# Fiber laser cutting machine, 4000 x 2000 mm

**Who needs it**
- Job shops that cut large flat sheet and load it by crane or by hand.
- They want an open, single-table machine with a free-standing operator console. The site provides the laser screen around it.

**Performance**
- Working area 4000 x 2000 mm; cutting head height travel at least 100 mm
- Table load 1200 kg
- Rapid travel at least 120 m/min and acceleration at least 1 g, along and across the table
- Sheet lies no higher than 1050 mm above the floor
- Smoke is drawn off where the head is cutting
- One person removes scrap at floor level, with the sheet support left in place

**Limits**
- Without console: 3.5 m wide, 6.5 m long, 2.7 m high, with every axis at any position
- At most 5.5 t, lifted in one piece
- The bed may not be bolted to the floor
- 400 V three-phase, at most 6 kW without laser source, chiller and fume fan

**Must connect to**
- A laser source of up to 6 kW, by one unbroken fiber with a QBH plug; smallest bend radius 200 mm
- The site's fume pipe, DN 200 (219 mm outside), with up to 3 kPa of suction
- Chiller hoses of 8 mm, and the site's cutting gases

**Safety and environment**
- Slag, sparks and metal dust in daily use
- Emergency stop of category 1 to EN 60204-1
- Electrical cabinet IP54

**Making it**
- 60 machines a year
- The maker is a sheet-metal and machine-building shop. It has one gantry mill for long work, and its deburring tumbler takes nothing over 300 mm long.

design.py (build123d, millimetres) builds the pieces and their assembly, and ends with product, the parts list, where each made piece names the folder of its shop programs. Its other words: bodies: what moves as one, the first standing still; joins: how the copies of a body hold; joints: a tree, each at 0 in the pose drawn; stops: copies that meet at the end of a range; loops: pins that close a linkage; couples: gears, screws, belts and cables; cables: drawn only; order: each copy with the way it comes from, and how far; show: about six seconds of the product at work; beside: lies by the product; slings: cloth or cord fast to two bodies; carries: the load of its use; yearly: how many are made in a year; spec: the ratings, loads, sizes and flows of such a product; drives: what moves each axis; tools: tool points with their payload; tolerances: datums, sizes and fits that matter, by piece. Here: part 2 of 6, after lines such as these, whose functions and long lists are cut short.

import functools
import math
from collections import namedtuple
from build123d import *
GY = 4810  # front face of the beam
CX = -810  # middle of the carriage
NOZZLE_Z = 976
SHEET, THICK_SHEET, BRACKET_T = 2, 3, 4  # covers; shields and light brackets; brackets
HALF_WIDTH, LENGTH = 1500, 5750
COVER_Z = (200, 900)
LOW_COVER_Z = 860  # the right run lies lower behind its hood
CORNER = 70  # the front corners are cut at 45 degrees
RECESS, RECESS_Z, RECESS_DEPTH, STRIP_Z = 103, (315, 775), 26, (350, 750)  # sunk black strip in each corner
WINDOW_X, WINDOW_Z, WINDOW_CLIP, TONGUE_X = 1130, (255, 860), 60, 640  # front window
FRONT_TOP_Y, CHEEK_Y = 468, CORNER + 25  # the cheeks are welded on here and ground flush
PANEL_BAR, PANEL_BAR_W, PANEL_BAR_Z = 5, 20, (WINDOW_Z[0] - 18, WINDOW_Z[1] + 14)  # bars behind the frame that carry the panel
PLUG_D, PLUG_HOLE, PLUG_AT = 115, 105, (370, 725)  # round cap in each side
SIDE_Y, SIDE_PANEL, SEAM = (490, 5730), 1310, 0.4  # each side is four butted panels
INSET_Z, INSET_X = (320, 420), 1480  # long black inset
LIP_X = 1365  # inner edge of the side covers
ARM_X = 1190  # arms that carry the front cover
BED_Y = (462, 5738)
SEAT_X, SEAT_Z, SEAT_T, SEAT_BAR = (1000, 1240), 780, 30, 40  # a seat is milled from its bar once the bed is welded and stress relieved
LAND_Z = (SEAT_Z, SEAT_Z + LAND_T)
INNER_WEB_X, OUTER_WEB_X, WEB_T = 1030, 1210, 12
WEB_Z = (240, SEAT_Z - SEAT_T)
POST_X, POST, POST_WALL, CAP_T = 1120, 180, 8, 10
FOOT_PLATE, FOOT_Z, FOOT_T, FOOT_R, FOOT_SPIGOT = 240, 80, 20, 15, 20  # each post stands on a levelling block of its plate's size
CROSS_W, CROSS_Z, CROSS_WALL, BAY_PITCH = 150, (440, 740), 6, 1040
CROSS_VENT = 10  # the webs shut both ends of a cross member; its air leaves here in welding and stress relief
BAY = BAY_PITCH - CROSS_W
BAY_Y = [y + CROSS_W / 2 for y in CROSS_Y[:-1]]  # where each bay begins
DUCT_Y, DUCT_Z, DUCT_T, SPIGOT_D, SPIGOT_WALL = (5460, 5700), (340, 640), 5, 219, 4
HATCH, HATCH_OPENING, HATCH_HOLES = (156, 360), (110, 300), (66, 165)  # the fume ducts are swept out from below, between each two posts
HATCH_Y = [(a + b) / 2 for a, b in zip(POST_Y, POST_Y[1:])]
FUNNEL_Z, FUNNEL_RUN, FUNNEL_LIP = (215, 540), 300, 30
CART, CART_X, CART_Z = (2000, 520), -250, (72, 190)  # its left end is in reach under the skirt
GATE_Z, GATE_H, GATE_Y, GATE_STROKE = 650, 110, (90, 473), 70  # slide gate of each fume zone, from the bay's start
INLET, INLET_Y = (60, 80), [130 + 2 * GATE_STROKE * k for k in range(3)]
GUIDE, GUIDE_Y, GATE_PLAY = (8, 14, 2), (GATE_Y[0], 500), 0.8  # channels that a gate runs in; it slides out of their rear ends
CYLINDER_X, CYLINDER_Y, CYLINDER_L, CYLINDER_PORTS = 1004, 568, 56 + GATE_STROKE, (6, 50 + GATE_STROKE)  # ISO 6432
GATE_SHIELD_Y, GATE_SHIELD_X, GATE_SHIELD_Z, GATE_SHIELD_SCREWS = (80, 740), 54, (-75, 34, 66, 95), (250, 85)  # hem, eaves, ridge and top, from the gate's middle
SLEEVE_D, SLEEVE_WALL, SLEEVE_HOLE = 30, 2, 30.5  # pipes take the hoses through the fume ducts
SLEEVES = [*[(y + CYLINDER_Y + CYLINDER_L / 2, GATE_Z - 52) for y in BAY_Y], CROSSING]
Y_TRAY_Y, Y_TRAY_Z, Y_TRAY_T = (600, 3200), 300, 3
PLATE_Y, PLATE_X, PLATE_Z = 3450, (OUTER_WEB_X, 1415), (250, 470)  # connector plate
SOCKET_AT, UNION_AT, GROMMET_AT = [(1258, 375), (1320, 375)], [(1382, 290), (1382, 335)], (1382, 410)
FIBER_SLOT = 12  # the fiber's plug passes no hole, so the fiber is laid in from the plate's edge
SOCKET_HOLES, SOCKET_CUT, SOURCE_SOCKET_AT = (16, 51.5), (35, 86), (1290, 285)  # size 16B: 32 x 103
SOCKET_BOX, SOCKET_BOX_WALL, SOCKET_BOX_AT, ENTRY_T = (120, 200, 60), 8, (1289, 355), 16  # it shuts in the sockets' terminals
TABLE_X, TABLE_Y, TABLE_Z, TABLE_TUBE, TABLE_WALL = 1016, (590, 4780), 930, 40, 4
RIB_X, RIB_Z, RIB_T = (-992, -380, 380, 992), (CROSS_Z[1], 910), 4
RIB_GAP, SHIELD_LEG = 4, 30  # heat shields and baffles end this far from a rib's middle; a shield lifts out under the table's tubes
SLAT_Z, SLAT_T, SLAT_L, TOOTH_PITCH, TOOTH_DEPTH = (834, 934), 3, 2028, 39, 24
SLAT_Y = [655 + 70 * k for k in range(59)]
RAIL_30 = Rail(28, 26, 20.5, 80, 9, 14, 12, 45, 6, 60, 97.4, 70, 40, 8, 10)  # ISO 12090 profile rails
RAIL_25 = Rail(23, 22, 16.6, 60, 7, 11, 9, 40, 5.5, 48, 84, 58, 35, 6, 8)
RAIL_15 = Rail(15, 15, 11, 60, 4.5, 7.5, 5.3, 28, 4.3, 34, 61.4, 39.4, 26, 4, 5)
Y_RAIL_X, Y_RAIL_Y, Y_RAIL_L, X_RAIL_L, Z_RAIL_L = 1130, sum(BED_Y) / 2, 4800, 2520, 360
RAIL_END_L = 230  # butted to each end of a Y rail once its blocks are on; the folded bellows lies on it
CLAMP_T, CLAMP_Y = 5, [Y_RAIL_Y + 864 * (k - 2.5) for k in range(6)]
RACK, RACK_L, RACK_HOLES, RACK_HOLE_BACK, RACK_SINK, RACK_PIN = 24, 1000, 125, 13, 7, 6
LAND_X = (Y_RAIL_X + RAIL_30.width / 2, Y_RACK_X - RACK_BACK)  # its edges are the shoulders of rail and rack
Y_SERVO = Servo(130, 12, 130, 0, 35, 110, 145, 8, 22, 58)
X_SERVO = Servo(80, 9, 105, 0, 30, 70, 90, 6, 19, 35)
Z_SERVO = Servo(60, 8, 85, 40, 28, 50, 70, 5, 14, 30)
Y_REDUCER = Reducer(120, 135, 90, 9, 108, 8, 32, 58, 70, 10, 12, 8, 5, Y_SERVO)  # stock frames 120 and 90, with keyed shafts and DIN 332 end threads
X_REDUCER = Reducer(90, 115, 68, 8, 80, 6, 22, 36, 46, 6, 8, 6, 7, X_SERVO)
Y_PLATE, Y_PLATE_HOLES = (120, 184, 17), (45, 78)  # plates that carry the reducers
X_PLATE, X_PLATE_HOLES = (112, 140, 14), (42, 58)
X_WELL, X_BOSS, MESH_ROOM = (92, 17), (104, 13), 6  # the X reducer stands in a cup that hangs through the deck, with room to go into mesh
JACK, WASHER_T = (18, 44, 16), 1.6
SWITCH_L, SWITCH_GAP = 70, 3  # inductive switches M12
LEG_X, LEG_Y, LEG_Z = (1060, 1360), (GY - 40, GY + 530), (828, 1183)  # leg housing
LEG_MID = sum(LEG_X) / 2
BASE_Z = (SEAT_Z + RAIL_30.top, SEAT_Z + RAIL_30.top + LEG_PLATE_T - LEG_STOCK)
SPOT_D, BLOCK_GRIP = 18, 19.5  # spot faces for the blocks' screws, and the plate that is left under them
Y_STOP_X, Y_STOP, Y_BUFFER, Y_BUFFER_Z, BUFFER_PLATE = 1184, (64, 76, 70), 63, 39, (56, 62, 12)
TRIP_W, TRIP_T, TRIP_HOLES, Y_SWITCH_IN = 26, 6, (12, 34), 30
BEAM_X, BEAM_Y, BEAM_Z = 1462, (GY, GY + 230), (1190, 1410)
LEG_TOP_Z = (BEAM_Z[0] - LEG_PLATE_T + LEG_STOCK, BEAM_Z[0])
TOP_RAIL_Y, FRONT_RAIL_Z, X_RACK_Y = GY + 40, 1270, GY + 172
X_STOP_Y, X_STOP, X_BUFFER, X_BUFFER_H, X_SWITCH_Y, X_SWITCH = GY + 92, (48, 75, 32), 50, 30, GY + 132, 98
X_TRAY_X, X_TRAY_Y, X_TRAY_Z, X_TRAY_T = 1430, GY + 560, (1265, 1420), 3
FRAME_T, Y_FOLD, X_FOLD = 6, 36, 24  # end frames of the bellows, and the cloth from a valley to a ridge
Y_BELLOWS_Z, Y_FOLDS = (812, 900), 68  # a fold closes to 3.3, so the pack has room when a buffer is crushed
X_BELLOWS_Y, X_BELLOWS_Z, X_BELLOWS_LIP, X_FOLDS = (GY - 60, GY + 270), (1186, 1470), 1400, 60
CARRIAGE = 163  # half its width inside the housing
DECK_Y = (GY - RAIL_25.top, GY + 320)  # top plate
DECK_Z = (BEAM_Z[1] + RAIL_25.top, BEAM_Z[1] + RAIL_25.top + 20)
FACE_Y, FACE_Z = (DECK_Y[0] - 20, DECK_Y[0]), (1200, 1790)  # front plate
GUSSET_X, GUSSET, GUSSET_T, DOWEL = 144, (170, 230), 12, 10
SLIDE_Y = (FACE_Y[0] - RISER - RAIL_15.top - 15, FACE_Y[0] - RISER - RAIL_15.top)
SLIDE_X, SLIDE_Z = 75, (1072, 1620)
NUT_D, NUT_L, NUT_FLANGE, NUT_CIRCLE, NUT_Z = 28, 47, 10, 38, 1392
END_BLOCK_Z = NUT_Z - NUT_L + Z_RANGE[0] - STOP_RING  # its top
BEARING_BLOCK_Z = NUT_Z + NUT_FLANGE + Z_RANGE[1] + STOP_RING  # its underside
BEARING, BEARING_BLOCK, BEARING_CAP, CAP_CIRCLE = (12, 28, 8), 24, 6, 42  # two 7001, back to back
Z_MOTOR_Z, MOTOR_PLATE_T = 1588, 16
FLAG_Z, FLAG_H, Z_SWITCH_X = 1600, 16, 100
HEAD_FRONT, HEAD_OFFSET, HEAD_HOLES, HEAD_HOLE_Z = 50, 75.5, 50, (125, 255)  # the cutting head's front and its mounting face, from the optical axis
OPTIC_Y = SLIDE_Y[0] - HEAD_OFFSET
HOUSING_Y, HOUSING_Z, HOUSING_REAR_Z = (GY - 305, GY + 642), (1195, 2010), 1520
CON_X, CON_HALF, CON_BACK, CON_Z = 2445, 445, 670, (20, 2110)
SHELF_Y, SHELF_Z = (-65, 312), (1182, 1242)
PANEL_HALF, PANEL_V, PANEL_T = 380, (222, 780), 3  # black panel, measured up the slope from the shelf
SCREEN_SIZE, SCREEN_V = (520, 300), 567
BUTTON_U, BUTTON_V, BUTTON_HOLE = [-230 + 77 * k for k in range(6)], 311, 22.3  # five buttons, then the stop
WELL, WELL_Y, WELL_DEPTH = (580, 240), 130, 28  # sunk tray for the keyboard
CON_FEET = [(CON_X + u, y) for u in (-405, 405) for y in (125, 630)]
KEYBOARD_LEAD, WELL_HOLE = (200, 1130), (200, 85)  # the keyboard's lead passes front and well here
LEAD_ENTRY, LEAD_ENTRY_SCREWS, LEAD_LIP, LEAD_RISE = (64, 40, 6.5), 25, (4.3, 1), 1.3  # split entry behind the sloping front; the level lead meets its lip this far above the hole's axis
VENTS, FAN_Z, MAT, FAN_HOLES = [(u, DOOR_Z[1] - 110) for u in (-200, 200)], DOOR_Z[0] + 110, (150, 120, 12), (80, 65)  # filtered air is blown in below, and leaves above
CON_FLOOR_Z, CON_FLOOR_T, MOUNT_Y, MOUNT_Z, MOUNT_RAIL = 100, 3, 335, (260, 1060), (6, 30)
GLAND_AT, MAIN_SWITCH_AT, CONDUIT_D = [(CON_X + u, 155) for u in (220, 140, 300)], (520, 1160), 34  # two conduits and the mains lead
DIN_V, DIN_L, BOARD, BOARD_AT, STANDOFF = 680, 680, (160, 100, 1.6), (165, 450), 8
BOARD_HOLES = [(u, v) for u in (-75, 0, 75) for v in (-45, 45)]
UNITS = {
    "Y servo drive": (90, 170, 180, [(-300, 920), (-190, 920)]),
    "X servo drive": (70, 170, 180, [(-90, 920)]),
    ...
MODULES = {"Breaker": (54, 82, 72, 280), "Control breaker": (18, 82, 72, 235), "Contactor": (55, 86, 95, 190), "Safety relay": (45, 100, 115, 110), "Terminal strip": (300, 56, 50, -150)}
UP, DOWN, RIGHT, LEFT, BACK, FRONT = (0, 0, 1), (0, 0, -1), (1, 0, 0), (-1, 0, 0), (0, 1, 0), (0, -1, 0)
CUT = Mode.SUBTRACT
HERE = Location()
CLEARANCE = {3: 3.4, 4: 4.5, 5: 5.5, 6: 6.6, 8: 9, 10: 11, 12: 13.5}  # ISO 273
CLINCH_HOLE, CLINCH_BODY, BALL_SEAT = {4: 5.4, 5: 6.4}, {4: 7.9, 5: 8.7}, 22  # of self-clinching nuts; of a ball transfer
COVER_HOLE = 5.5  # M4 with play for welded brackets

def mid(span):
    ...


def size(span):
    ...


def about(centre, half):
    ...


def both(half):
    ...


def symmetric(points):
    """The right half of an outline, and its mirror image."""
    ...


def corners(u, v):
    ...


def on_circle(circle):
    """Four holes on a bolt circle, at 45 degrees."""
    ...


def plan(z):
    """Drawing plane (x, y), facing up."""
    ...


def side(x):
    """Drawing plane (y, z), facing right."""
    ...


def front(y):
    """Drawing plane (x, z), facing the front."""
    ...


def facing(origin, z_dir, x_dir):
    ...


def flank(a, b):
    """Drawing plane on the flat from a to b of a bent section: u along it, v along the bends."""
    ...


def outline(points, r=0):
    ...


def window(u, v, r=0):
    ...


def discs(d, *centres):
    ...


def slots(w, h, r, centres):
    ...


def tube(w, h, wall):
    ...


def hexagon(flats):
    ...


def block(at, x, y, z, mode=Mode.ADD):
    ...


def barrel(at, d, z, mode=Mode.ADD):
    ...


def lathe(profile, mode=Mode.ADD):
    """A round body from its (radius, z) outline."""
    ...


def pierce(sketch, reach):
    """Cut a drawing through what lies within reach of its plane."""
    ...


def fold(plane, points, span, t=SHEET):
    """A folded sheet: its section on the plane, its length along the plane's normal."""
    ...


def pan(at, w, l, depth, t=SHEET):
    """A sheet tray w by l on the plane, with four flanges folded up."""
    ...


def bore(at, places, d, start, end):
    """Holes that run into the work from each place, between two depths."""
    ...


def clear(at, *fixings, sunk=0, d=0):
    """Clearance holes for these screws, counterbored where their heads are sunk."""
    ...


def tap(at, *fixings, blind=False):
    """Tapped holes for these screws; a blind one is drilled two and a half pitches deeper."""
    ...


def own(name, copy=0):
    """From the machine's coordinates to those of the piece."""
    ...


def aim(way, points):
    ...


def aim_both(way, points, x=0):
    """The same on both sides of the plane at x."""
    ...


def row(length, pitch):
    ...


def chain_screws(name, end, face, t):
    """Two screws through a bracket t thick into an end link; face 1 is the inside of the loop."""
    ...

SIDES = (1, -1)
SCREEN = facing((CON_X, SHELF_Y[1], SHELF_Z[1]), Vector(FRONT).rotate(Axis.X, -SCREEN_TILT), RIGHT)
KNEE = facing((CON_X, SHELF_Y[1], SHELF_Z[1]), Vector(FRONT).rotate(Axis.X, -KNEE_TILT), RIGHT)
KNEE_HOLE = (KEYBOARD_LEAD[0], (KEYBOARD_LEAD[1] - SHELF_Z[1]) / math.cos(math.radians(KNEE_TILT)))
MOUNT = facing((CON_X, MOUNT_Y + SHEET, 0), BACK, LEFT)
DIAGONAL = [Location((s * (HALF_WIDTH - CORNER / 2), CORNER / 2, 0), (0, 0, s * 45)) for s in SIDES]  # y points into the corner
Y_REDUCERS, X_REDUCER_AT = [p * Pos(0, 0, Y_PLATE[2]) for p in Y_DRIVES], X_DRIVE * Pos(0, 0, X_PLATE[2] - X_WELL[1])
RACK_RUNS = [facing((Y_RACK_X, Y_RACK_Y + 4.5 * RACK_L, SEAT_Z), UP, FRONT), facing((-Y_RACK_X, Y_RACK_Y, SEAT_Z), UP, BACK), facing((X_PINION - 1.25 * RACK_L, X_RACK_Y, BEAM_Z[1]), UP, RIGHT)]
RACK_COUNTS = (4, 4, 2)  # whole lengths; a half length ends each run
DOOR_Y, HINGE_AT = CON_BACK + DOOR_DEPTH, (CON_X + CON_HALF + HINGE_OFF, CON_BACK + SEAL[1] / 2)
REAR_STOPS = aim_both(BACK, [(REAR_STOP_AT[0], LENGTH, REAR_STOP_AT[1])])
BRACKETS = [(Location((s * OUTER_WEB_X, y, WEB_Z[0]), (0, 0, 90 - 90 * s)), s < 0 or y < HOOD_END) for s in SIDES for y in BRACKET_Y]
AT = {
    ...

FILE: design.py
    "Console foot nut": [Pos(x, y, CON_FLOOR_Z + CON_FLOOR_T) for x, y in CON_FEET],
    "Entry plate": [KNEE * Location((*KNEE_HOLE, -SHEET), (180, 0, 0))],
    "Lead entry": [KNEE * Location((KNEE_HOLE[0], KNEE_HOLE[1] + LEAD_RISE, -SHEET - BRACKET_T), (180, 0, 0))],
    "Lead grommet": [Pos(CON_X + WELL_HOLE[0], WELL_Y + WELL_HOLE[1], SHELF_Z[1] - WELL_DEPTH)],
    "Filter mat": [facing((CON_X + u, DOOR_Y - SHEET, z), FRONT, RIGHT) for u, z in (*VENTS, (0, FAN_Z))],
    # earth: bed, beam, carriage, slide, console and its door
    "Earth lug": [facing(*place) for place in (
        ((OUTER_WEB_X, PLATE_Y - 120, 345), RIGHT, UP), ((1000, BEAM_Y[1], 1378), BACK, RIGHT), ((CX - 100, FACE_Y[1], 1660), BACK, UP), ((CX + 25, SLIDE_Y[0], 1450), FRONT, UP),
        ((CON_X + 410, MOUNT_Y, MOUNT_Z[1] - 20), BACK, DOWN), ((CON_X + 300, DOOR_Y - SHEET, DIN_V), FRONT, RIGHT),
    )],
    "Mounting rail": [Pos(CON_X, MOUNT_Y, z) for z in (MOUNT_Z[0] + 20, MOUNT_Z[1] - 20)],
    "Mounting plate": [MOUNT * Pos(0, mid(MOUNT_Z), -SHEET)],
    "Screen panel": [SCREEN * Pos(0, mid(PANEL_V), 0)],
    "Monitor": [SCREEN * Pos(0, SCREEN_V, 0)],
    "Push button": [SCREEN * Pos(u, BUTTON_V, PANEL_T) for u in BUTTON_U[:-1]],
    "Stop button": [SCREEN * Pos(BUTTON_U[-1], BUTTON_V, PANEL_T), *REAR_STOPS],
    "Stop contacts": [SCREEN * Pos(BUTTON_U[-1], BUTTON_V, PANEL_T), *[place * Pos(0, 0, PANEL_T - SHEET) for place in REAR_STOPS]],
    "Main switch": [facing((CON_X + CON_HALF, *MAIN_SWITCH_AT), RIGHT, BACK)],
    "Conduit gland": aim(BACK, [(x, CON_BACK, z) for x, z in GLAND_AT[:2]]),
    "Cable gland": aim(BACK, [(x, CON_BACK, z) for x, z in GLAND_AT[2:]]),
    "Cabinet fan": [facing((CON_X, DOOR_Y - SHEET, FAN_Z), FRONT, RIGHT)],
    "DIN rail": [MOUNT * Pos(0, DIN_V, 0)],
    "Relay board": [MOUNT * Pos(*BOARD_AT, STANDOFF - SHEET)],
    "Standoff": [MOUNT * Pos(BOARD_AT[0] + u, BOARD_AT[1] + v, -SHEET) for u, v in BOARD_HOLES],
    **{name: [MOUNT * Pos(u, v, 0) for u, v in unit[3]] for name, unit in UNITS.items()},
    **{name: [MOUNT * Pos(module[3], DIN_V, 0)] for name, module in MODULES.items()},
}
SWITCH_SEAT = [BASE_Z[1] - LAND_Z[1] - TRIP_T - SWITCH_GAP] * 4 + [DECK_Z[1] - BEAM_Z[1] - TRIP_T - SWITCH_GAP] * 3 + [size(FACE_Y) + 15] * 3
AT["Switch nut"] = [place * Pos(0, 0, seat) for place, seat in zip(AT["Limit switch"], SWITCH_SEAT)]
AT["Jack nut"] = [place * aim(LEFT, [(-JACK[0], 0, JACK[2] / 2)])[0] for place in AT["Jack block"]]
AT["Washer"] = [place * Pos(u, v, sizes[2]) for name, sizes, holes in (("Y drive plate", Y_PLATE, Y_PLATE_HOLES), ("X drive plate", X_PLATE, X_PLATE_HOLES)) for place in AT[name] for u, v in corners(*holes)]
AT["Washer"] += [place * Pos(u, v, RAIL_30.top + BLOCK_GRIP) for place in AT["Y block"] for u, v in corners(RAIL_30.holes / 2, RAIL_30.holes / 2)]
# the other parts of bought units stand where their first part does
AT.update({name: AT[first] for first, names in {
    "Gate cylinder": ["Gate rod"], "Y reducer": ["Y reducer input"], "X reducer": ["X reducer input"],
    "Y motor": ["Y rotor", "Y encoder"], "X motor": ["X rotor", "X encoder"], "Z motor": ["Z rotor", "Z brake", "Z encoder"],
    "Screw bearing": ["Bearing inner ring"], "Head body": ["Nozzle", "Ceramic ring", "Fiber plug"], "Window drawer": ["Protective window"],
    "Push button": ["Button contacts"], "Main switch": ["Main contacts"], "Cable gland": ["Gland nut"], "Conduit gland": ["Conduit nut"],
    "Hinge pin": ["Hinge sleeve"], "Lock barrel": ["Lock plug", "Barrel nut"],
}.items() for name in names})


# ================================================================ screws; those on gantry, carriage and slide go in with threadlocker
def on(name, points, z, which=slice(None), under=False):
    """Screws at these points of a piece's copies, their heads at the piece's height z."""
    return [place * Location((u, v, z), (180 * under, 0, 0)) for place in AT[name][which] for u, v in points]


def rail_screws(name, rail, length):
    return on(name, [(u, 0) for u in row(length, rail.pitch)], rail.height - rail.sink)


def block_screws(name, rail, grip, which=slice(None)):
    return on(name, corners(rail.holes / 2, rail.holes / 2), rail.top + grip, which)


def rack_screws(runs):
    return [RACK_RUNS[k] * Pos(RACK_HOLES * (n + 0.5), -RACK_HOLE_BACK, RACK - RACK_SINK) for k in runs for n in range(int((RACK_COUNTS[k] + 0.5) * RACK_L / RACK_HOLES))]


def ears(height):
    return [(0, s * (height / 2 + 7)) for s in SIDES]


FLANGE_OFF = 24  # screws stand this far from a cover bracket's web
BRACKET_SCREWS = [(place * Pos(0, FLANGE_OFF, 0), tall) for place, tall in BRACKETS]
Y_FRAME_HOLES = [(u, size(Y_BELLOWS_Z) - 18) for u in (-100, 100)]
X_FRAME_HOLES = [(y, X_BELLOWS_Z[1] + 9) for y in (GY - 20, GY + 230)]
HOUSING_X = CARRIAGE + SHEET
DISTRIBUTOR_PORTS, DISTRIBUTOR_HOLES, DISTRIBUTOR_TOP = row(84, 14), 50, 34
Fixing = namedtuple("Fixing", "kind thread length body places")
FIXINGS = {name: Fixing(*entry) for name, entry in {
    "Y rail": ("Cap", 8, 30, "frame", rail_screws("Y rail", RAIL_30, Y_RAIL_L)),
    "Y rail end": ("Cap", 8, 30, "frame", rail_screws("Y rail end", RAIL_30, RAIL_END_L)),
    "Y rack": ("Cap", 6, 30, "frame", rack_screws((0, 1))),
    "rail clamp": ("Button", 6, 16, "frame", on("Rail clamp", [(28, 0)], CLAMP_T)),
    "Y stop": ("Countersunk", 12, 90, "frame", on("Y stop", [(0, -32), (0, -60)], Y_STOP[2])),
    "Y trip": ("Countersunk", 6, 20, "frame", on("Y trip", [(0, v) for v in TRIP_HOLES], TRIP_T)),
    "hatch": ("Button", 6, 12, "frame", on("Duct hatch", corners(*HATCH_HOLES), THICK_SHEET)),
    "gate shield": ("Button", 6, 12, "frame", [place * aim(LEFT, [(-THICK_SHEET, v, GATE_SHIELD_SCREWS[1])])[0] for place in AT["Gate shield"] for v in both(GATE_SHIELD_SCREWS[0])]),
    "cylinder": ("Button", 6, 16, "frame", [place * aim(LEFT, [(-BRACKET_T, 28, v)])[0] for place in AT["Cylinder bracket"] for v in both(22)]),
    "table": ("Cap", 12, 20, "frame", aim_both(UP, [(TABLE_X + TABLE_TUBE / 2, y, SEAT_Z + TABLE_WALL) for y in (700, 2000, 3300, 4600)])),
    "deck": ("Button", 4, 8, "frame", aim_both(UP, [(x, y, TABLE_Z + SHEET) for x, y in [*((400, back.position.Y) for back in AT["Table back"]), *((TABLE_X + TABLE_TUBE / 2, y) for y in (4850, 5260, 5670))]])),
    "cover top": ("Button", 4, 8, "frame", [place * Pos(230, 0, (COVER_Z[1] if tall else LOW_COVER_Z) - WEB_Z[0]) for place, tall in BRACKET_SCREWS]),
    "inset": ("Black", 4, 10, "frame", [place * aim(RIGHT, [(INSET_X + SHEET - OUTER_WEB_X, 0, z - WEB_Z[0])])[0] for place, _ in BRACKET_SCREWS for z in about(mid(INSET_Z), 24)]),
    "front lip": ("Button", 4, 8, "frame", aim(FRONT, [(x, TABLE_Y[0] - SHEET, COVER_Z[1] + 17) for x in row(2 * TABLE_X, TABLE_X / 2)])),
    "front cover": ("Button", 4, 8, "frame", aim_both(UP, [(ARM_X + FLANGE_OFF, y, COVER_Z[1]) for y in (60, 400)])),
    "front sill": ("Button", 4, 8, "frame", aim_both(DOWN, [(ARM_X + FLANGE_OFF, 60, COVER_Z[0])])),
    "front panel": ("Button", 4, 6, "frame", aim(BACK, [(x, 2 * SHEET + PANEL_BAR, z) for x in row(2 * WINDOW_X, 700) for z in PANEL_BAR_Z])),
    "rear cover": ("Button", 5, 10, "frame", aim_both(BACK, [(x, LENGTH, z) for x, z in ((POST_X, 300), (POST_X, 560), (1320, 790))])),
    "fixed frame": ("Countersunk", 5, 12, "frame", [p for k in (0, 3, 4, 7) for p in on("Y bellows frame", Y_FRAME_HOLES, FRAME_T, slice(k, k + 1))]),
    "socket": ("Cap", 4, 10, "frame", on("Socket", corners(*SOCKET_HOLES), 4)),
    "socket lid": ("Cap", 4, 10, "frame", on("Socket lid", corners(SOCKET_BOX[0] / 4, (SOCKET_BOX[1] - SOCKET_BOX_WALL) / 2), BRACKET_T)),
    "cable entry": ("Cap", 4, 20, "frame", on("Cable entry", corners(*SOCKET_HOLES), ENTRY_T)),
    "valves": ("Cap", 5, 12, "frame", on("Gate valves", [(-55, 0), (55, 0)], 4) + on("Gas valves", [(-125, 0), (125, 0)], 4)),
    "Y chain foot": ("Button", 6, 10, "frame", chain_screws("Y", 0, -1, Y_TRAY_T)),
    "Y chain head": ("Button", 6, 12, "gantry", chain_screws("Y", -1, 1, BRACKET_T)),
    "Y block": ("Cap", 8, 30, "gantry", block_screws("Y block", RAIL_30, BLOCK_GRIP + WASHER_T)),
    "buffer plate": ("Countersunk", 8, 25, "gantry", on("Buffer plate", [(u, mid(BASE_Z) - LAND_Z[1] - Y_BUFFER_Z) for u in both(15)], BUFFER_PLATE[2])),
    "Y reducer": ("Cap", 8, 20, "gantry", on("Y drive plate", on_circle(Y_REDUCER.circle), 9, under=True)),
    "Y motor": ("Cap", 8, 25, "gantry", on("Y motor", on_circle(Y_SERVO.circle), Y_SERVO.plate)),
    "Y drive": ("Cap", 8, 30, "gantry", on("Y drive plate", corners(*Y_PLATE_HOLES), Y_PLATE[2] + WASHER_T)),
    "Y jack block": ("Cap", 5, 25, "gantry", on("Jack block", [(-JACK[0] / 2, v) for v in (-14, 14)], JACK[2], slice(2))),
    "Y jack": ("Set", 8, 25, "gantry", [place * aim(LEFT, [(-24, 0, JACK[2] / 2)])[0] for place in AT["Jack block"][:2]]),
    "leg shell": ("Button", 5, 10, "gantry", aim_both(LEFT, [(LEG_X[0], GY + y, z) for y in (40, 190) for z in (980, 1130)])),
    "leg cover": ("Button", 5, 8, "gantry", aim_both(RIGHT, [(LEG_X[1], y, z) for y in (LEG_Y[0] + 14, LEG_Y[1] - 14) for z in (930, 1150)])),
    "leg frame": ("Countersunk", 5, 12, "gantry", [p for k in (1, 2, 5, 6) for p in on("Y bellows frame", Y_FRAME_HOLES, FRAME_T, slice(k, k + 1))]),
    "beam": ("Cap", 12, 40, "gantry", aim_both(DOWN, [(LEG_MID + u, y, LEG_TOP_Z[0]) for u in (-10, 80) for y in (BEAM_Y[0] + 30, BEAM_Y[1] - 30)])),
    "X rail": ("Cap", 6, 25, "gantry", rail_screws("X rail", RAIL_25, X_RAIL_L)),
    "X rack": ("Cap", 6, 30, "gantry", rack_screws((2,))),
    "X stop": ("Cap", 12, 35, "gantry", on("X stop", [(0, -32), (0, -60)], X_STOP[2] - 13)),
    "X trip": ("Button", 6, 16, "gantry", on("X trip", [(0, v) for v in TRIP_HOLES], TRIP_T)),
    "X tray": ("Button", 6, 12, "gantry", aim(BACK, [(x, BEAM_Y[1] + X_TRAY_T, X_TRAY_Z[0] + 65) for x in row(2 * X_TRAY_X, 350)])),
    "end plate": ("Button", 6, 16, "gantry", aim_both(RIGHT, [(BEAM_X + THICK_SHEET, y, z) for y, z in ((TOP_RAIL_Y, BEAM_Z[1] - 8), (X_RACK_Y - RACK_HOLE_BACK, BEAM_Z[1] - 8), (BEAM_Y[0] + 30, BEAM_Z[0] + 8), (BEAM_Y[1] - 30, BEAM_Z[0] + 8))])),
    "end frame": ("Button", 5, 12, "gantry", aim_both(LEFT, [(BEAM_X - FRAME_T, y, z) for y, z in X_FRAME_HOLES])),
    "oil pump": ("Cap", 5, 12, "gantry", on("Oil pump", ears(100), 4)),
    "leg hub": ("Cap", 4, 10, "gantry", on("Sensor hub", [(-68, 0), (68, 0)], 4, slice(1))),
    "X chain foot": ("Button", 6, 10, "gantry", chain_screws("X", 0, -1, X_TRAY_T)),
    "X chain head": ("Button", 6, 12, "carriage", chain_screws("X", -1, 1, BRACKET_T)),
    "top block": ("Cap", 6, 20, "carriage", block_screws("X block", RAIL_25, 13, slice(0, 4, 2))),
    "front block": ("Cap", 6, 20, "carriage", block_screws("X block", RAIL_25, 13, slice(1, 4, 2))),
    "face": ("Cap", 8, 30, "carriage", aim_both(FRONT, [(u, FACE_Y[0] + 9, mid(DECK_Z)) for u in (92, 122)], CX)),
    "gusset foot": ("Cap", 6, 25, "carriage", aim_both(DOWN, [(GUSSET_X, DECK_Y[0] + v, DECK_Z[0] + 7) for v in (40, 145)], CX)),
    "gusset face": ("Cap", 6, 25, "carriage", aim_both(FRONT, [(GUSSET_X, FACE_Y[0] + 7, DECK_Z[1] + v) for v in (50, 200)], CX)),
    "striker": ("Cap", 6, 25, "carriage", aim_both(UP, [(u, X_STOP_Y, DECK_Z[1] - 7) for u in (35, 70)], CX)),
    "X reducer": ("Cap", 6, 20, "carriage", on("X drive plate", on_circle(X_REDUCER.circle), -X_BOSS[1], under=True)),
    "X motor": ("Cap", 6, 20, "carriage", on("X motor", on_circle(X_SERVO.circle), X_SERVO.plate)),
    "X drive": ("Cap", 8, 30, "carriage", on("X drive plate", corners(*X_PLATE_HOLES), X_PLATE[2] + WASHER_T)),
    "X jack block": ("Cap", 5, 25, "carriage", on("Jack block", [(-JACK[0] / 2, v) for v in (-14, 14)], JACK[2], slice(2, 3))),
    "X jack": ("Set", 8, 25, "carriage", [AT["Jack block"][2] * aim(LEFT, [(-24, 0, JACK[2] / 2)])[0]]),
    "guard": ("Button", 5, 10, "carriage", aim_both(DOWN, [(70, X_BELLOWS_Y[1] + 20, DECK_Z[0] - SHEET)], CX)),
    "mast": ("Cap", 6, 16, "carriage", on("Chain mast", [(-28, -34), (12, -34)], BRACKET_T)),
    "carriage hub": ("Cap", 4, 16, "carriage", on("Sensor hub", [(-68, 0), (68, 0)], 4, slice(1, 2))),
    "distributor": ("Cap", 4, 16, "carriage", on("Oil distributor", [(u, 0) for u in both(DISTRIBUTOR_HOLES)], 4)),
    "rear bracket": ("Cap", 6, 16, "carriage", aim_both(BACK, [(22, FACE_Y[1] + THICK_SHEET, FACE_Z[1] - 35)], CX)),
    "Z chain foot": ("Button", 6, 10, "carriage", chain_screws("Z", 0, 1, THICK_SHEET)),
    "housing": ("Button", 5, 10, "carriage", aim_both(RIGHT, [(HOUSING_X, y, z) for y, z in ((mid(FACE_Y), 1560), (mid(FACE_Y), 1760), (DECK_Y[1] - 14, mid(DECK_Z)))], CX)),
    "housing frame": ("Button", 5, 10, "carriage", aim_both(RIGHT, [(HOUSING_X + FRAME_T, y, z) for y, z in X_FRAME_HOLES], CX)),
    "hood": ("Button", 5, 8, "carriage", aim_both(RIGHT, [(HOUSING_X + SHEET, y, z) for y, z in ((GY - 150, HOUSING_Z[1] - 16), (GY + 300, HOUSING_Z[1] - 16), (HOUSING_Y[1] - 16, 1900), (HOUSING_Y[1] - 16, 1570))], CX)),
    "prow": ("Button", 5, 8, "carriage", aim_both(RIGHT, [(HOUSING_X + SHEET, HOUSING_Y[0] + 22, z) for z in (1240, 1570, 1900)], CX)),
    "Z block": ("Cap", 4, 55, "carriage", block_screws("Z block", RAIL_15, 51)),
    "bearing block": ("Cap", 8, 25, "carriage", aim_both(BACK, [(25, FACE_Y[1] - 9, BEARING_BLOCK_Z + BEARING_BLOCK / 2)], CX)),
    "bearing cap": ("Cap", 4, 16, "carriage", on("Bearing cap", on_circle(CAP_CIRCLE), BEARING_CAP)),
    "end block": ("Cap", 6, 25, "carriage", aim_both(BACK, [(22, FACE_Y[1] - 7, END_BLOCK_Z - 8)], CX)),
    "motor plate": ("Cap", 6, 25, "carriage", aim_both(BACK, [(37, FACE_Y[1] - 7, Z_MOTOR_Z - MOTOR_PLATE_T / 2)], CX)),
    "Z motor": ("Cap", 5, 20, "carriage", on("Z motor", on_circle(Z_SERVO.circle), Z_SERVO.plate)),
    "Z rail": ("Cap", 4, 20, "slide", rail_screws("Z rail", RAIL_15, Z_RAIL_L)),
    "ball nut": ("Cap", 5, 20, "slide", on("Ball nut", on_circle(NUT_CIRCLE), NUT_FLANGE)),
    "nut seat": ("Cap", 6, 20, "slide", aim_both(FRONT, [(24, SLIDE_Y[0] + 7, z) for z in about(NUT_Z - NUT_L / 2, 14)], CX)),
    "flag": ("Cap", 4, 10, "slide", aim(FRONT, [(CX + SLIDE_X - u, SLIDE_Y[0] - SHEET, FLAG_Z) for u in (10, 24)])),
    "front bracket": ("Cap", 6, 16, "slide", aim_both(FRONT, [(22, SLIDE_Y[0] - THICK_SHEET, z) for z in (1535, 1580)], CX)),
    "Z chain head": ("Button", 6, 10, "slide", chain_screws("Z", -1, 1, THICK_SHEET)),
    "amplifier": ("Cap", 4, 16, "slide", on("Height amplifier", ears(56), 4)),
    "head": ("Cap", 6, 130, "slide", aim_both(FRONT, [(HEAD_HOLES, OPTIC_Y - HEAD_FRONT + 6.5, NOZZLE_Z + z) for z in HEAD_HOLE_Z], CX)),
    **{f"{who} pinion": ("Cap", Y_REDUCER.end_screw, 30, f"{who} pinion", on("Pinion washer", [(0, 0)], Y_REDUCER.washer, slice(k, k + 1))) for k, who in enumerate(("right", "left"))},
    "X pinion": ("Countersunk", X_REDUCER.end_screw, 25, "X pinion", on("Carriage pinion washer", [(0, 0)], X_REDUCER.washer)),
    **{f"{who} collar": ("Cap", 5, 20, f"{who} rotor", [place * aim(FRONT, [(19.5, -6, reducer.height - 17)])[0]]) for who, place, reducer in zip(("right", "left", "X"), (*Y_REDUCERS, X_REDUCER_AT), (Y_REDUCER, Y_REDUCER, X_REDUCER))},
    "coupling": ("Cap", 3, 10, "Z screw", [AT["Coupling"][0] * place for place in aim(FRONT, [(11.5, -4, z) for z in (6.5, 33.5)])]),
    "mounting plate": ("Cap", 6, 10, "frame", on("Mounting plate", corners(350, size(MOUNT_Z) / 2 - 20), SHEET)),
    "units": ("Cap", 4, 10, "frame", [place for name, unit in UNITS.items() for place in on(name, ears(unit[1]), 4)]),
    "DIN rail": ("Button", 4, 6, "frame", on("DIN rail", [(-DIN_L / 2 + 12, 0), (50, 0), (DIN_L / 2 - 12, 0)], 1)),
    "board": ("Button", 3, 6, "frame", on("Relay board", BOARD_HOLES, BOARD[2])),
    "screen panel": ("Black", 5, 8, "frame", on("Screen panel", [(u, v) for u in (-PANEL_HALF + 12, PANEL_HALF - 12) for v in (-260, 0, 260)], PANEL_T)),
    "monitor": ("Black", 5, 8, "frame", on("Monitor", corners(SCREEN_SIZE[0] / 2 + 14, SCREEN_SIZE[1] / 2 - 20), PANEL_T)),
    "lead entry": ("Cap", 4, 10, "frame", on("Lead entry", [(u, 0) for u in both(LEAD_ENTRY_SCREWS)], LEAD_ENTRY[2])),
    "fan": ("Button", 4, 10, "door", on("Cabinet fan", corners(*FAN_HOLES), -SHEET, under=True)),
    **{f"{who} earth": ("Button", 5, length, body, on("Earth lug", [(0, 0)], 1, slice(k, k + 1))) for k, (who, length, body) in enumerate((
        ("bed", 10, "frame"), ("beam", 10, "gantry"), ("carriage", 10, "carriage"), ("slide", 10, "slide"), ("console", 8, "frame"), ("door", 6, "door"),
    ))},
}.items()}
STANDARD = {"Cap": "ISO4762", "Button": "ISO7380", "Black": "ISO7380", "Countersunk": "ISO10642", "Set": "ISO4026"}
SCREWS, SCREW_COPIES = {}, {}
for use, fixing in FIXINGS.items():
    screw = f"{fixing.kind} screw M{fixing.thread}x{fixing.length}"
    SCREWS[screw] = fixing[:3]
    SCREW_COPIES[use] = [f"{screw}-{len(AT.get(screw, [])) + k + 1}" for k in range(len(fixing.places))]
    AT[screw] = AT.get(screw, []) + fixing.places


def clinch_nuts(grips, t=SHEET, s=0, middle=0):
    """A nut behind the sheet for each screw that grips so much; s picks one side."""
    nuts = [(FIXINGS[use].thread, place * Location((0, 0, -grip - t), (180, 0, 0))) for use, grip in grips.items() for place in FIXINGS[use].places]
    return [(d, place) for d, place in nuts if s * (place.position.X - middle) >= 0]


HANDS = (("Right", 1), ("Left", -1))
CLINCHED = {
    **{f"{hand} leg shell": clinch_nuts({"leg cover": SHEET, "leg frame": FRAME_T}, SHEET, s) for hand, s in HANDS},
    **{f"{hand} end plate": clinch_nuts({"end frame": FRAME_T}, THICK_SHEET, s) for hand, s in HANDS},
    **{f"{hand} housing panel": clinch_nuts({"housing frame": FRAME_T, "hood": SHEET, "prow": SHEET}, SHEET, s, CX) for hand, s in HANDS},
    "X tray": clinch_nuts({"oil pump": 4, "leg hub": 4}, X_TRAY_T),
    "Console front": clinch_nuts({"screen panel": PANEL_T}),
    "Console door": clinch_nuts({"door earth": 1}),
    "Mounting plate": clinch_nuts({"units": 4, "DIN rail": 1}),
}
NUT_COPIES = {host: [] for host in CLINCHED}
for host, nuts in CLINCHED.items():
    for d, place in nuts:
        AT.setdefault(f"Clinch nut M{d}", []).append(place)
        NUT_COPIES[host].append(f"Clinch nut M{d}-{len(AT[f'Clinch nut M{d}'])}")


# ================================================================ bed: plate and tube, welded
def make_bottom_plate():
    at = own("Bottom plate")
    with BuildPart() as part:
        block(at, about(POST_X, POST / 2 + 10), BED_Y, (WEB_Z[0] - WEB_T, WEB_Z[0]))
        pierce(at * plan(WEB_Z[0]) * slots(*HATCH_OPENING, 30, [(POST_X, y) for y in HATCH_Y]), WEB_T)
        tap(at, "hatch")
    return part.part


def make_duct_hatch():
    with BuildPart() as part:
        extrude(slots(*HATCH, 8, [(0, 0)]), amount=THICK_SHEET)
        clear(own("Duct hatch"), "hatch")
    return part.part


def make_inner_web():
    """The side members are the fume ducts: three inlets to a bay, and a window into the cross duct."""
    plane = own("Inner web") * side(INNER_WEB_X)
    with BuildPart() as part:
        extrude(plane * window(BED_Y, WEB_Z), amount=WEB_T)
        pierce(plane * slots(*INLET, 10, [(y + u, GATE_Z) for y in BAY_Y for u in INLET_Y]), WEB_T)
        pierce(plane * slots(size(DUCT_Y) - 60, size(DUCT_Z) - 60, 20, [(mid(DUCT_Y), mid(DUCT_Z))]), WEB_T)
        pierce(plane * discs(SLEEVE_HOLE, *SLEEVES), WEB_T)
        tap(own("Inner web"), "cylinder", "gate shield")
    return part.part


def make_outer_web():
    at = own("Outer web")
    plane = at * side(OUTER_WEB_X - WEB_T)
    with BuildPart() as part:
        extrude(plane * window(BED_Y, WEB_Z), amount=WEB_T)
        pierce(plane * discs(SLEEVE_HOLE, *SLEEVES), WEB_T)
        tap(at, "valves", "bed earth")
    return part.part


def make_hose_sleeve():
    with BuildPart() as part:
        barrel(HERE, SLEEVE_D, (0, OUTER_WEB_X - INNER_WEB_X))
        barrel(HERE, SLEEVE_D - 2 * SLEEVE_WALL, (0, OUTER_WEB_X - INNER_WEB_X), CUT)
    return part.part

def seat(name, s):
    """The top of a side member, which carries rail, rack and table; rail and rack are pushed against the edges of its land, and the stops stand on it."""
    at = own(name)
    with BuildPart() as part:
        block(at, [s * x for x in SEAT_X], BED_Y, (SEAT_Z - SEAT_T, SEAT_Z))
        block(at, [s * x for x in LAND_X], BED_Y, LAND_Z)
        tap(at, "Y rail", "Y rail end", "Y rack", "rail clamp", "Y stop", "Y trip", "table", blind=True)
        bore(at, AT["Rack pin"], RACK_PIN, -20, 2)
    return part.part


def make_right_seat():
    return seat("Right seat", 1)


def make_left_seat():
    return seat("Left seat", -1)


def make_end_cap():
    """Shuts a side member; its ear carries the bellows."""
    at, left, right, foot = own("End cap", 2), POST_X - POST / 2 - 10, POST_X + POST / 2 + 10, WEB_Z[0] - WEB_T
    with BuildPart() as part:
        extrude(at * front(BED_Y[1]) * outline([(left, foot), (right, foot), (right, 680), (LEG_X[1], 760), (LEG_X[1], COVER_Z[1] - 4), (left, COVER_Z[1] - 4)]), amount=-CAP_T)
        tap(at, "fixed frame", "rear cover")
    return part.part


def make_cross_member():
    with BuildPart() as part:
        extrude(side(0) * tube(CROSS_W, size(CROSS_Z), CROSS_WALL), amount=INNER_WEB_X, both=True)
        barrel(plan(-size(CROSS_Z) / 2), CROSS_VENT, (0, CROSS_WALL), CUT)
    return part.part


def make_duct_channel():
    half, depth = size(DUCT_Z) / 2, size(DUCT_Y)
    with BuildPart() as part:
        fold(side(0), [(-depth, -half), (0, -half), (0, half), (-depth, half)], both(INNER_WEB_X), DUCT_T)
        pierce(front(0) * discs(SPIGOT_D - 19, (0, 0)), DUCT_T)
    return part.part


def make_duct_lid():
    with BuildPart() as part:
        extrude(front(0) * window(both(INNER_WEB_X), both(size(DUCT_Z) / 2 + 8)), amount=DUCT_T)
    return part.part


def make_exhaust_spigot():
    with BuildPart() as part:
        barrel(HERE, SPIGOT_D, (0, 110))  # DN 200 pipe
        barrel(HERE, SPIGOT_D - 2 * SPIGOT_WALL, (0, 110), CUT)
    return part.part


def make_post():
    with BuildPart() as part:
        extrude(tube(POST, POST, POST_WALL), amount=WEB_Z[0] - WEB_T - FOOT_Z - FOOT_T)
    return part.part


def make_foot_plate():
    with BuildPart() as part:
        extrude(slots(FOOT_PLATE, FOOT_PLATE, FOOT_R, [(0, 0)]), amount=FOOT_T)
        barrel(HERE, FOOT_SPIGOT + 1, (0, FOOT_T), CUT)
    return part.part


def make_levelling_block():
    """A screw in its rear face drives the wedge that sets its height, and its pad grips the floor. Its wedges and pad are"""
    screw = front(FOOT_PLATE / 2) * Pos(0, FOOT_Z / 2)
    with BuildPart() as part:
        extrude(slots(FOOT_PLATE, FOOT_PLATE, FOOT_R, [(0, 0)]), amount=FOOT_Z)
        barrel(HERE, FOOT_SPIGOT, (FOOT_Z, FOOT_Z + FOOT_T / 2))
        chamfer(part.edges().sort_by(Axis.Z)[-1], 1)
        barrel(screw, 44, (0, 16), CUT)
        extrude(screw * Pos(0, 0, 2) * hexagon(24), amount=14)
    return part.part


def cover_bracket(top):
    """An arm under the chain tray and an upright, with flanges for the bed, the inset and the cover's top."""
    reach, height, arm, t = INSET_X - SHEET - OUTER_WEB_X, top - SHEET - WEB_Z[0], Y_TRAY_Z - WEB_Z[0], BRACKET_T
    inner, edge = 1420 - OUTER_WEB_X, reach - 14
    at = own("Tall bracket" if top == COVER_Z[1] else "Low bracket")
    with BuildPart() as part:
        extrude(front(0) * outline([(14, 0), (edge, 0), (edge, height - 20), (inner, height - 20), (inner, arm), (14, arm)]), amount=t / 2, both=True)
        fold(plan(0), [(0, FLANGE_OFF + 16), (0, -t / 2), (14, -t / 2)], (0, arm), t)
        fold(plan(0), [(edge, -t / 2), (reach, -t / 2), (reach, FLANGE_OFF + 16)], (10, 230), t)
        fold(side(0), [(FLANGE_OFF + 16, height), (-t / 2, height), (-t / 2, height - 20)], (inner, edge), t)
        tap(at, "cover top", "inset")
    return part.part


def make_tall_bracket():
    return cover_bracket(COVER_Z[1])


def make_low_bracket():
    return cover_bracket(LOW_COVER_Z)


def make_front_arm():
    half, length, t = size(COVER_Z) / 2 - SHEET, BED_Y[0] - CAP_T - 30, BRACKET_T
    with BuildPart() as part:
        fold(front(0), [(FLANGE_OFF + 16, half), (0, half), (0, -half), (FLANGE_OFF + 16, -half)], (0, length), t)
        pierce(side(0) * slots(length - 120, 2 * half - 160, 40, [(-length / 2, 0)]), t)
        for copy in (0, 1):  # the same holes in both flanges, so it fits either side
            tap(own("Front arm", copy), "front cover")
    return part.part


def make_y_tray():
    at = own("Y tray")
    with BuildPart() as part:
        fold(front(0), [(-70, 70), (-70, 0), (70, 0), (70, 70)], (-size(Y_TRAY_Y), 0), Y_TRAY_T)
        clear(at, "Y chain foot")
    return part.part


def make_connector_plate():
    """Where the leads of console, source and chiller end."""
    at = own("Connector plate")
    plane = at * front(PLATE_Y)
    with BuildPart() as part:
        extrude(plane * window(PLATE_X, PLATE_Z), amount=-BRACKET_T)
        pierce(plane * slots(*SOCKET_CUT, 3, SOCKET_AT), BRACKET_T)  # size 16B heavy-duty connectors
        pierce(plane * discs(16, *UNION_AT, SOURCE_SOCKET_AT), BRACKET_T)
        pierce(plane * discs(40, GROMMET_AT), BRACKET_T)
        pierce(plane * window((GROMMET_AT[0], PLATE_X[1]), about(GROMMET_AT[1], FIBER_SLOT / 2)), BRACKET_T)
        tap(at, "socket")
    return part.part


def make_socket_box():
    with BuildPart() as part:
        extrude(tube(*SOCKET_BOX[:2], SOCKET_BOX_WALL), amount=SOCKET_BOX[2])
        tap(own("Socket box"), "socket lid", blind=True)
    return part.part


def make_socket_lid():
    """Bedded on sealing compound"""
    at = own("Socket lid")
    with BuildPart() as part:
        extrude(slots(SOCKET_BOX[0], SOCKET_BOX[1] + 2 * BRACKET_T, 2 * SOCKET_BOX_WALL, [(0, 0)]), amount=BRACKET_T)
        pierce(at * front(PLATE_Y - SOCKET_BOX[2]) * slots(*SOCKET_CUT, 3, SOCKET_AT), BRACKET_T)
        clear(at, "socket lid")
        tap(at, "cable entry")
    return part.part


def make_cable_entry():
    """A split frame for a size 16B cut-out."""
    with BuildPart() as part:
        extrude(slots(56, 120, 5, [(0, 0)]), amount=ENTRY_T)
        pierce(slots(30, 84, 3, [(0, 0)]), ENTRY_T)
        pierce(discs(CLEARANCE[4], *corners(*SOCKET_HOLES)), ENTRY_T)
    return part.part


def funnel_wall(half):
    """A lip that is welded to the bed, and a slope that narrows toward the cart."""
    top, toe, end = (SHEET, 0), (SHEET + FUNNEL_RUN, -size(FUNNEL_Z)), half - SHEET - 0.3
    slope = math.dist(top, toe)
    with BuildPart() as part:
        fold(side(0), [toe, top, (SHEET, FUNNEL_LIP)], both(end - 10))
        for s in SIDES:
            pierce(side(0) * flank(top, toe) * outline([(0, s * end), (slope + 9, s * end), (slope + 9, s * (end - FUNNEL_RUN * (slope + 9) / slope))]), 2 * SHEET)
    return part.part


def make_long_funnel_wall():
    return funnel_wall(INNER_WEB_X)


def make_short_funnel_wall():
    return funnel_wall(BAY / 2)


def heat_shield(ribs):
    """It lies loose on a cross member between two ribs, and lifts out when the slats over it are drawn."""
    half = CROSS_W / 2 + 4
    with BuildPart() as part:
        fold(side(0), [(half, -SHIELD_LEG), (half, THICK_SHEET), (-half, THICK_SHEET), (-half, -SHIELD_LEG)], both(size(ribs) / 2 - RIB_GAP), THICK_SHEET)
    return part.part


def make_heat_shield():
    return heat_shield(RIB_X[2:])


def make_middle_heat_shield():
    return heat_shield(RIB_X[1:3])


def make_gate_shield():
    """A roof and an apron keep beam and slag off gate, cylinder and hoses; the fumes come in under its hem."""
    hem, eaves, ridge, top = GATE_SHIELD_Z
    with BuildPart() as part:
        fold(front(0), [(-GATE_SHIELD_X, hem), (-GATE_SHIELD_X, eaves), (0, ridge), (0, top)], both(size(GATE_SHIELD_Y) / 2), THICK_SHEET)
        clear(own("Gate shield"), "gate shield")
    return part.part


def make_gate_guide():
    half, height, wall = GUIDE[0] / 2, *GUIDE[1:]
    with BuildPart() as part:
        extrude(side(0) * outline(symmetric([(half, 0), (half, height), (half - wall, height), (half - wall, wall)])), amount=size(GUIDE_Y) / 2, both=True)
    return part.part


def make_gate():
    length, rod, t = size(GATE_Y), CYLINDER_X - INNER_WEB_X + GUIDE[0] / 2, THICK_SHEET
    with BuildPart() as part:
        extrude(side(0) * window((0, length - 14), both(GATE_H / 2)), amount=t / 2, both=True)
        fold(plan(0), [(t / 2, length - 14), (t / 2, length), (rod - 14, length)], both(25), t)
        pierce(side(0) * slots(*INLET, 10, [(y - GATE_STROKE - GATE_Y[0], 0) for y in INLET_Y[1:]]), 2)
        pierce(front(length) * discs(7.5, (rod, 0)), 4)  # the rod finds its place before its nuts are tightened
    return part.part


NOSE_HOLE = 16.2  # ISO 6432, M16 x 1.5


def make_cylinder_bracket():
    with BuildPart() as part:
        fold(plan(0), [(CYLINDER_X - INNER_WEB_X - 20, -BRACKET_T), (0, -BRACKET_T), (0, 42)], both(32), BRACKET_T)
        pierce(front(0) * discs(NOSE_HOLE, (CYLINDER_X - INNER_WEB_X, 0)), 5)
        clear(own("Cylinder bracket"), "cylinder")
    return part.part


def make_gate_cylinder():
    with BuildPart() as part:
        barrel(HERE, 16, (-17, CYLINDER_L + 17))
        barrel(HERE, 20, (0, CYLINDER_L))
        for port in CYLINDER_PORTS:
            barrel(Pos(0, 0, port) * Rot(0, 90, 0), 10, (0, 20))
        barrel(HERE, 6.1, (-17, 15), CUT)
        barrel(HERE, 16, (15, 25 + GATE_STROKE), CUT)
    return part.part


ROD_TIP = -38 - GATE_STROKE


def make_gate_rod():
    with BuildPart() as part:
        barrel(HERE, 6, (ROD_TIP, 15))
        barrel(HERE, 15.9, (15, 25))
    return part.part


def make_scrap_cart():
    with BuildPart() as part:
        pan(HERE, *CART, size(CART_Z), THICK_SHEET)
        pierce(side(0) * slots(120, 28, 12, [(0, size(CART_Z) - 36)]), CART[0])  # hand holes
    return part.part


def make_cart_castor():
    height, wheel, width = CART_Z[0], 50, 22
    with BuildPart() as part:
        block(HERE, both(width + 6), both(width + 6), (-3, 0))
        barrel(HERE, 1.6 * width, (-12, -3))
        extrude(side(0) * outline([(-0.7 * width, -12), (0.7 * width, -12), (0.5 * width, wheel / 2 - height - 8), (0, wheel / 2 - height - 8)]), amount=width / 2 + 3, both=True)
        barrel(Pos(0, width / 4, wheel / 2 - height) * Rot(0, 90, 0), wheel, both(width / 2))
    return part.part


def make_socket():
    with BuildPart() as part:
        extrude(slots(44, 114, 5, [(0, 0)]), amount=4)
        extrude(slots(43, 94, 6, [(0, 0)]), amount=70)
        extrude(slots(33, 82, 3, [(0, 0)]), amount=-20)
        barrel(HERE, CONDUIT_D + 8, (70, 92))
        pierce(discs(CLEARANCE[4], *corners(*SOCKET_HOLES)), 4)
    return part.part


def make_water_union():
    with BuildPart() as part:
        extrude(hexagon(19), amount=6)
        barrel(HERE, 16, (-12, 0))
        barrel(HERE, 14, (-24, 20))
        barrel(HERE, 8, (-24, 20), CUT)
    return part.part


def make_source_socket():
    with BuildPart() as part:
        barrel(HERE, 21, (0, 10))
        barrel(HERE, 16, (-12, 0))
        barrel(HERE, 13, (-18, -12))
        barrel(HERE, 14, (2, 10), CUT)
    return part.part


def grommet(hole, wall, rib):
    """A flange on one side, and a lip that slips through the hole on the other."""
    r = hole / 2
    with BuildPart() as part:
        lathe([(r - rib, -3), (r - 0.5, -3), (r + 1, 0), (r, 0), (r, wall), (r + 4, wall), (r + 4, wall + 3), (r - rib, wall + 3)])
    return part.part


def make_fiber_grommet():
    return grommet(40, BRACKET_T, 5)


def make_sleeve_bush():
    r = SLEEVE_D / 2 - SLEEVE_WALL + 0.4
    with BuildPart() as part:
        lathe([(10, -10), (r - 1, -10), (r, -8), (r, 0), (SLEEVE_D / 2, 0), (SLEEVE_D / 2, 3), (10, 3)])
    return part.part


def make_gate_valves():
    with BuildPart() as part:
        block(HERE, both(62), both(30), (0, 4))
        block(HERE, both(46), both(28), (4, 18))
        extrude(plan(18) * slots(18, 56, 2, [(u, 0) for u in row(88, 22)]), amount=14)
        pierce(discs(CLEARANCE[5], (-55, 0), (55, 0)), 4)
    return part.part


def make_gas_valves():
    """Air, oxygen and nitrogen valves, the proportional regulator and a pressure switch on one manifold."""
    with BuildPart() as part:
        block(HERE, both(135), both(40), (0, 4))
        block(HERE, both(115), both(25), (4, 44))
        extrude(plan(44) * slots(36, 44, 4, [(u, 0) for u in (0, 45, 90)]), amount=48)
        block(HERE, (-105, -50), both(25), (44, 110))
        barrel(Pos(-33, 0, 0), 22, (44, 85))
        extrude(front(-25) * discs(16, *[(u, 24) for u in (0, 45, 90)]), amount=30)  # G3/8 inlets for the site's three hoses
        pierce(discs(CLEARANCE[5], (-125, 0), (125, 0)), 4)
    return part.part


# ================================================================ table
TABLE_H = TABLE_Z - SEAT_Z


def make_table_side():
    at = own("Table side")
    with BuildPart() as part:
        extrude(front(0) * Pos(0, TABLE_H / 2) * tube(TABLE_TUBE, TABLE_H, TABLE_WALL), amount=TABLE_Y[0] - SIDE_Y[1])
        clear(at, "table")
        bore(at, FIXINGS["table"].places, 22, -TABLE_H, -TABLE_H / 2)  # the key goes in here
        tap(at, "deck")
    return part.part


def make_table_front():
    with BuildPart() as part:
        extrude(side(0) * Pos(0, TABLE_H / 2) * tube(TABLE_TUBE, TABLE_H, TABLE_WALL), amount=TABLE_X, both=True)
        bore(own("Table front"), AT["Ball transfer"], BALL_SEAT, 0, 10)
        tap(own("Table front"), "front lip")
    return part.part


def make_table_back():
    with BuildPart() as part:
        extrude(side(0) * Pos(0, TABLE_H / 2) * tube(TABLE_TUBE, TABLE_H, TABLE_WALL), amount=TABLE_X, both=True)
        tap(own("Table back"), "deck")
    return part.part


def make_slat_rib():
    plane = own("Slat rib") * side(RIB_X[0] - RIB_T / 2)
    with BuildPart() as part:
        extrude(plane * window((TABLE_Y[0] + TABLE_TUBE, TABLE_Y[1] - TABLE_TUBE), RIB_Z), amount=RIB_T)
        with Locations(*[plane * Pos(y, RIB_Z[1], RIB_T / 2) for y in SLAT_Y]):
            Box(SLAT_T + 1, 2 * (RIB_Z[1] - SLAT_Z[0]), RIB_T, mode=CUT)
    return part.part


def slat_section():
    height, half = size(SLAT_Z), SLAT_L / 2
    tips = [u + TOOTH_PITCH / 4 for u in row(SLAT_L, TOOTH_PITCH)][:-1]
    teeth = [point for u in tips for point in ((u - TOOTH_PITCH / 2, height - TOOTH_DEPTH), (u - 1.5, height), (u + 1.5, height))]
    return outline([(half, 0), (-half, 0), (-half, height - TOOTH_DEPTH), *teeth, (tips[-1] + TOOTH_PITCH / 2, height - TOOTH_DEPTH), (half, height - TOOTH_DEPTH)])


def make_slat():
    with BuildPart() as part:
        extrude(front(0) * slat_section(), amount=SLAT_T / 2, both=True)
    return part.part


def make_baffle_slat():
    """Its aprons hang between the ribs, down to the heat shields."""
    drop = SLAT_Z[0] - CROSS_Z[1] - THICK_SHEET - 2
    with BuildPart() as part:
        extrude(front(0) * slat_section(), amount=SLAT_T / 2, both=True)
        for left, right in zip(RIB_X, RIB_X[1:]):
            block(HERE, (left + RIB_GAP, right - RIB_GAP), both(SLAT_T / 2), (-drop, 0))
    return part.part


def make_ball_transfer():
    r = BALL_SEAT / 2 + 0.04
    with BuildPart() as part:
        lathe([(0, -14), (r - 0.5, -14), (r, -12), (r, 0), (14, 0), (14, 2), (8, 3), (0, 3)])
        Sphere(7.5)
    return part.part


def make_rear_deck():
    at = own("Rear deck")
    with BuildPart() as part:
        fold(at * side(0), [(SIDE_Y[1] + 6, COVER_Z[1] + 3), (SIDE_Y[1] + 6, TABLE_Z + SHEET), (TABLE_Y[1] - TABLE_TUBE + 4, TABLE_Z + SHEET)], both(TABLE_X + TABLE_TUBE))
        clear(at, "deck", d=COVER_HOLE)
    return part.part


# ================================================================ outer covers
def lengths(half, count):
    """A long flange is folded in equal lengths, with slits between them"""
    return [about(u, half / count - SHEET / 2) for u in row(2 * half, 2 * half / count)]


def make_front_frame():
    at, nose, sill = own("Front frame"), HALF_WIDTH - CORNER, ARM_X + 140
    low, high = WINDOW_Z
    with BuildPart() as part:
        fold(at * plan(0), [(-HALF_WIDTH, CHEEK_Y), (-HALF_WIDTH, CORNER), (-nose, 0), (nose, 0), (HALF_WIDTH, CORNER), (HALF_WIDTH, CHEEK_Y)], (COVER_Z[0], COVER_Z[1] - SHEET))
        pierce(at * front(0) * window(both(sill + 3), about(COVER_Z[0], 8)), SHEET)
        for span in lengths(sill, 3):
            fold(at * side(0), [(0, COVER_Z[0] + 8), (0, COVER_Z[0]), (80, COVER_Z[0])], span)
        pierce(at * front(0) * outline(symmetric([(WINDOW_X - WINDOW_CLIP, low), (WINDOW_X, low + WINDOW_CLIP), (WINDOW_X, high), (TONGUE_X, high), (TONGUE_X - WINDOW_CLIP, high - WINDOW_CLIP)])), SHEET)
        for corner, s in zip(DIAGONAL, SIDES):
            pierce(at * corner * front(0) * window(both(RECESS / 2 - 4), RECESS_Z), 4)
            pierce(at * front(0) * window((s * (nose - 3), s * (nose + 4)), RECESS_Z), 6)
            pierce(at * side(s * HALF_WIDTH) * window((CORNER - 4, CHEEK_Y), RECESS_Z), 6)
        clear(at, "front sill", d=COVER_HOLE)
    return part.part


def make_front_cheek():
    """Its tongue lies between the frame's two arms, and borders the sunk corner."""
    plane, (low, high) = own("Front cheek") * side(HALF_WIDTH), (RECESS_Z[0] + 0.5, RECESS_Z[1] - 0.5)
    with BuildPart() as part:
        extrude(plane * window((CHEEK_Y, SIDE_Y[0] - 2), (COVER_Z[0], COVER_Z[1] - SHEET)), amount=-SHEET)
        extrude(plane * window((CORNER + 3, CHEEK_Y), (low, high)), amount=-SHEET)
        pierce(plane * discs(PLUG_HOLE, PLUG_AT), SHEET)
    return part.part


def make_front_top():
    at, tongue = own("Front top"), TABLE_X + TABLE_TUBE
    edge = [(HALF_WIDTH - CORNER, 0), (HALF_WIDTH, CORNER), (HALF_WIDTH, SIDE_Y[0] - 2), (LIP_X, SIDE_Y[0] - 2), (LIP_X, FRONT_TOP_Y), (tongue, FRONT_TOP_Y), (tongue, TABLE_Y[0] - 10)]
    with BuildPart() as part:
        extrude(at * plan(COVER_Z[1]) * outline(symmetric(edge)), amount=-SHEET)
        fold(at * side(0), [(TABLE_Y[0] - 10, COVER_Z[1] - SHEET), (TABLE_Y[0], COVER_Z[1] - SHEET), (TABLE_Y[0], COVER_Z[1] + 25)], both(tongue))  # it hangs on the table by this lip
        clear(at, "front cover", "front lip", d=COVER_HOLE)
    return part.part


def make_corner_liner():
    """The floor of the sunk corner, with its two sloping lands."""
    out, (low, high), (foot, head) = SHEET - RECESS_DEPTH, both(size(STRIP_Z) / 2), [z - mid(STRIP_Z) for z in RECESS_Z]
    with BuildPart() as part:
        fold(side(0), [(out, head + 25), (out, head + 2), (0, high), (0, low), (out, foot - 2), (out, foot - 25)], both(44))
        block(HERE, both(68), (0, SHEET), (low + 5, high - 5))
    return part.part


def make_corner_strip():
    with BuildPart() as part:
        extrude(front(0) * slots(RECESS - 5, size(STRIP_Z) - 8, 3, [(0, 0)]), amount=SHEET)
    return part.part


def make_panel_bar():
    with BuildPart() as part:
        block(HERE, both(WINDOW_X), (0, PANEL_BAR), both(PANEL_BAR_W / 2))
        tap(own("Panel bar"), "front panel")
    return part.part


def make_front_panel():
    at = own("Front panel")
    with BuildPart() as part:
        extrude(at * front(SHEET + PANEL_BAR) * window(both(WINDOW_X + 40), (PANEL_BAR_Z[0] - 14, PANEL_BAR_Z[1] + 14), 5), amount=-SHEET)
        clear(at, "front panel", d=COVER_HOLE)
    return part.part


def make_side_cap():
    r = PLUG_HOLE / 2
    with BuildPart() as part:
        lathe([(0, 6), (PLUG_D / 2 - 4, 6), (PLUG_D / 2, 3), (PLUG_D / 2, 0), (r, 0), (r, -SHEET), (r + 0.5, -SHEET), (r - 0.5, -10), (r - 1.5, -10), (r - 1.5, 3), (0, 3)])
    return part.part


def side_panel(name, section):
    at = own(name)
    with BuildPart() as part:
        fold(front(0), [(x - HALF_WIDTH, z - COVER_Z[0]) for x, z in section], both((SIDE_PANEL - SEAM) / 2))
        clear(at, "cover top", "inset", d=COVER_HOLE)
    return part.part


def cover_section(top):
    """The upper step of the long inset, the side and the top."""
    return [(INSET_X, mid(INSET_Z) + 8), (INSET_X, INSET_Z[1]), (HALF_WIDTH, INSET_Z[1]), (HALF_WIDTH, top), (LIP_X, top), (LIP_X, top - 15)]


def make_side_cover():
    return side_panel("Side cover", cover_section(COVER_Z[1]))


def make_low_cover():
    return side_panel("Low cover", cover_section(LOW_COVER_Z))


def make_skirt():
    return side_panel("Skirt", [(HALF_WIDTH - 18, COVER_Z[0]), (HALF_WIDTH, COVER_Z[0]), (HALF_WIDTH, INSET_Z[0]), (INSET_X, INSET_Z[0]), (INSET_X, mid(INSET_Z) - 8)])


def make_side_inset():
    """Clamps the lips of covers and skirts to the brackets."""
    with BuildPart() as part:
        extrude(side(INSET_X - HALF_WIDTH) * window(both(SIDE_PANEL - SEAM / 2), about(mid(INSET_Z) - COVER_Z[0], size(INSET_Z) / 2 - 3)), amount=SHEET)
        clear(own("Side inset"), "inset", d=COVER_HOLE)
    return part.part
